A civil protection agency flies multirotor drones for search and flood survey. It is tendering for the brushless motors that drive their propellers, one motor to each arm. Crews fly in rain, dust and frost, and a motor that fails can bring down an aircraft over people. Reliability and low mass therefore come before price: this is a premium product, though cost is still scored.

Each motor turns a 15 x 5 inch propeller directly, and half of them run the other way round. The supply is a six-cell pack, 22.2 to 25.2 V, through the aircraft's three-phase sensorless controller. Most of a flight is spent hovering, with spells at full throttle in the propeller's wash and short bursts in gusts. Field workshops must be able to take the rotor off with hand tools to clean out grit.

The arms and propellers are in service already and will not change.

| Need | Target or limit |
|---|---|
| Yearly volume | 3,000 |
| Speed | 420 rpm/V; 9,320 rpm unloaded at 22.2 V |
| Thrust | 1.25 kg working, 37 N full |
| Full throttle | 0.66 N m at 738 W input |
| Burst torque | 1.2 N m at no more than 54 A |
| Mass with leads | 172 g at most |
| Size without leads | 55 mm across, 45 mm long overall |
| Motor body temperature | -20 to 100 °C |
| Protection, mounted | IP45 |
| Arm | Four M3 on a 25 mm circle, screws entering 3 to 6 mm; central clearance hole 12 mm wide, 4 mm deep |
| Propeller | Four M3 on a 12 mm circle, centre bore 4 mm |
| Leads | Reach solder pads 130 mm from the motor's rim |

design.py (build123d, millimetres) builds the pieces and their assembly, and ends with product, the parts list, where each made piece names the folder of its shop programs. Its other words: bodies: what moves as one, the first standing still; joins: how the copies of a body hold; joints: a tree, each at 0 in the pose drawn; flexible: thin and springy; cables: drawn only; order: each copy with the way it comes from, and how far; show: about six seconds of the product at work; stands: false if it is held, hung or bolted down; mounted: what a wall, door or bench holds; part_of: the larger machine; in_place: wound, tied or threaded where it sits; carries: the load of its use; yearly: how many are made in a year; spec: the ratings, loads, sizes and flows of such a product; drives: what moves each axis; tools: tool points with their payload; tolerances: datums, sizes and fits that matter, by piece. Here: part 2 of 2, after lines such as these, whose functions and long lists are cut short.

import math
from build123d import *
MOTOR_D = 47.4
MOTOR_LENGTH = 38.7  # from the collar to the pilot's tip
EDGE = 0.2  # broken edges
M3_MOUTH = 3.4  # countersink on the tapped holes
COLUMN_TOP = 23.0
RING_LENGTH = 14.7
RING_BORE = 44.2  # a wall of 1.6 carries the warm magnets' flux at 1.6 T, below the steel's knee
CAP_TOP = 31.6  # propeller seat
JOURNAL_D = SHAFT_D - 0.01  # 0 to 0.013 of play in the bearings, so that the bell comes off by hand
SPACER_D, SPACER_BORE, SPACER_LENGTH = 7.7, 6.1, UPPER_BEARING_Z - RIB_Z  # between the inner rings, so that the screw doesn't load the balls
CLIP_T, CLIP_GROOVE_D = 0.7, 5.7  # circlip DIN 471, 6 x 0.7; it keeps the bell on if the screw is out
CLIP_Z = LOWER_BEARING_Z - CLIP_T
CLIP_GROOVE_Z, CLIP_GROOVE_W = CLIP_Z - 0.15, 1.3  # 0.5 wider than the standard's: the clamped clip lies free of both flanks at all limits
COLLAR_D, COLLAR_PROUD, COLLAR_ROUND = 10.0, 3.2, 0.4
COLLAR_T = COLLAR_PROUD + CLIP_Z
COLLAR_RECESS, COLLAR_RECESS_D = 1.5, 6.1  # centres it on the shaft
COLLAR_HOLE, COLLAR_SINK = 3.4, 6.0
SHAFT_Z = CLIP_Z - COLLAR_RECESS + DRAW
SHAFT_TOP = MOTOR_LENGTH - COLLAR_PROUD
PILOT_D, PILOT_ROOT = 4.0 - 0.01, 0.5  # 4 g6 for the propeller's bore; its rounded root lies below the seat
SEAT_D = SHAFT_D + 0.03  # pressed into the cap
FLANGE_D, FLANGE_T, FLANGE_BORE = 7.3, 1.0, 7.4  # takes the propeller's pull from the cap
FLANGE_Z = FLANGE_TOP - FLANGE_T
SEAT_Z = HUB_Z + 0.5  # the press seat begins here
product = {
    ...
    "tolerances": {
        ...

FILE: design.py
        "Shaft": {"general": "ISO 2768-mK", "datums": [[0, FLANGE_D / 2 - EDGE, FLANGE_Z], [0, JOURNAL_D / 2, COLUMN_TOP / 2]],
                  "features": [{"at": [0, JOURNAL_D / 2, COLUMN_TOP / 2], "size": [-0.003, 0.002], "ra": 0.4},
                               {"at": [0, SEAT_D / 2, (SEAT_Z + FLANGE_Z) / 2], "size": "js5", "position": 0.01, "ra": 0.4},
                               {"at": [0, PILOT_D / 2, (CAP_TOP + SHAFT_TOP) / 2], "size": [-0.002, 0.006], "position": 0.01, "ra": 0.4},
                               {"at": [0, FLANGE_D / 2, FLANGE_Z + FLANGE_T / 2], "size": "h10"},
                               {"at": [0, CLIP_GROOVE_D / 2, CLIP_Z + CLIP_T / 2], "size": "h10"},
                               *[{"at": [0, (JOURNAL_D + CLIP_GROOVE_D) / 4, z], "place": 0.05} for z in (CLIP_GROOVE_Z, CLIP_GROOVE_Z + CLIP_GROOVE_W)],
                               {"at": [0, (M3_MOUTH + CLIP_GROOVE_D) / 4, SHAFT_Z], "place": 0.05}]},
        "Bearing spacer": {"general": "ISO 2768-fH", "datums": [[0, SPACER_D / 2 - EDGE, 0], [0, SPACER_BORE / 2, SPACER_LENGTH / 2]],
                           "features": [{"at": [0, SPACER_D / 2 - EDGE, SPACER_LENGTH], "place": 0.02}]},
        "Collar": {"general": "ISO 2768-mK", "datums": [[0, (COLLAR_D + COLLAR_RECESS_D) / 4, COLLAR_T], [0, COLLAR_RECESS_D / 2, COLLAR_T - COLLAR_RECESS / 2]],
                   "features": [{"at": [0, 0, COLLAR_T - COLLAR_RECESS / 2], "d": COLLAR_RECESS_D, "size": "H11"},
                                {"at": [0, (COLLAR_HOLE + COLLAR_RECESS_D) / 4, COLLAR_T - COLLAR_RECESS], "place": 0.05}]},
        "Rotor ring": {"general": "ISO 2768-mK", "datums": [[0, (MOTOR_D + RING_BORE) / 4, RING_LENGTH], [0, RING_BORE / 2, RING_LENGTH / 2]],
                       "features": [{"at": [0, RING_BORE / 2, RING_LENGTH / 2], "size": "H7"},
                                    {"at": [0, RING_BORE / 2 + EDGE, 0], "place": 0.05}]},
    },
    # IP45, once it is screwed down: screen, rim gap and notch leave no opening of 1 mm. Water runs through, past varnished coils, coated pole
    # faces, plated magnets, potted joints and shielded bearings.
    "spec": {"grams": 172, "size": [None, MOTOR_LENGTH, MOTOR_D], "volts": 22.2, "watts": 738, "ip": 45, "rpm": 9320, "celsius": [-20, 100],
             "mates": [["Base-1", "PCD 25"], ["Rotor cap-1", "PCD 12"]],
             "loads": [{"joint": "spin", "newton_metres": 1.2}]},
}
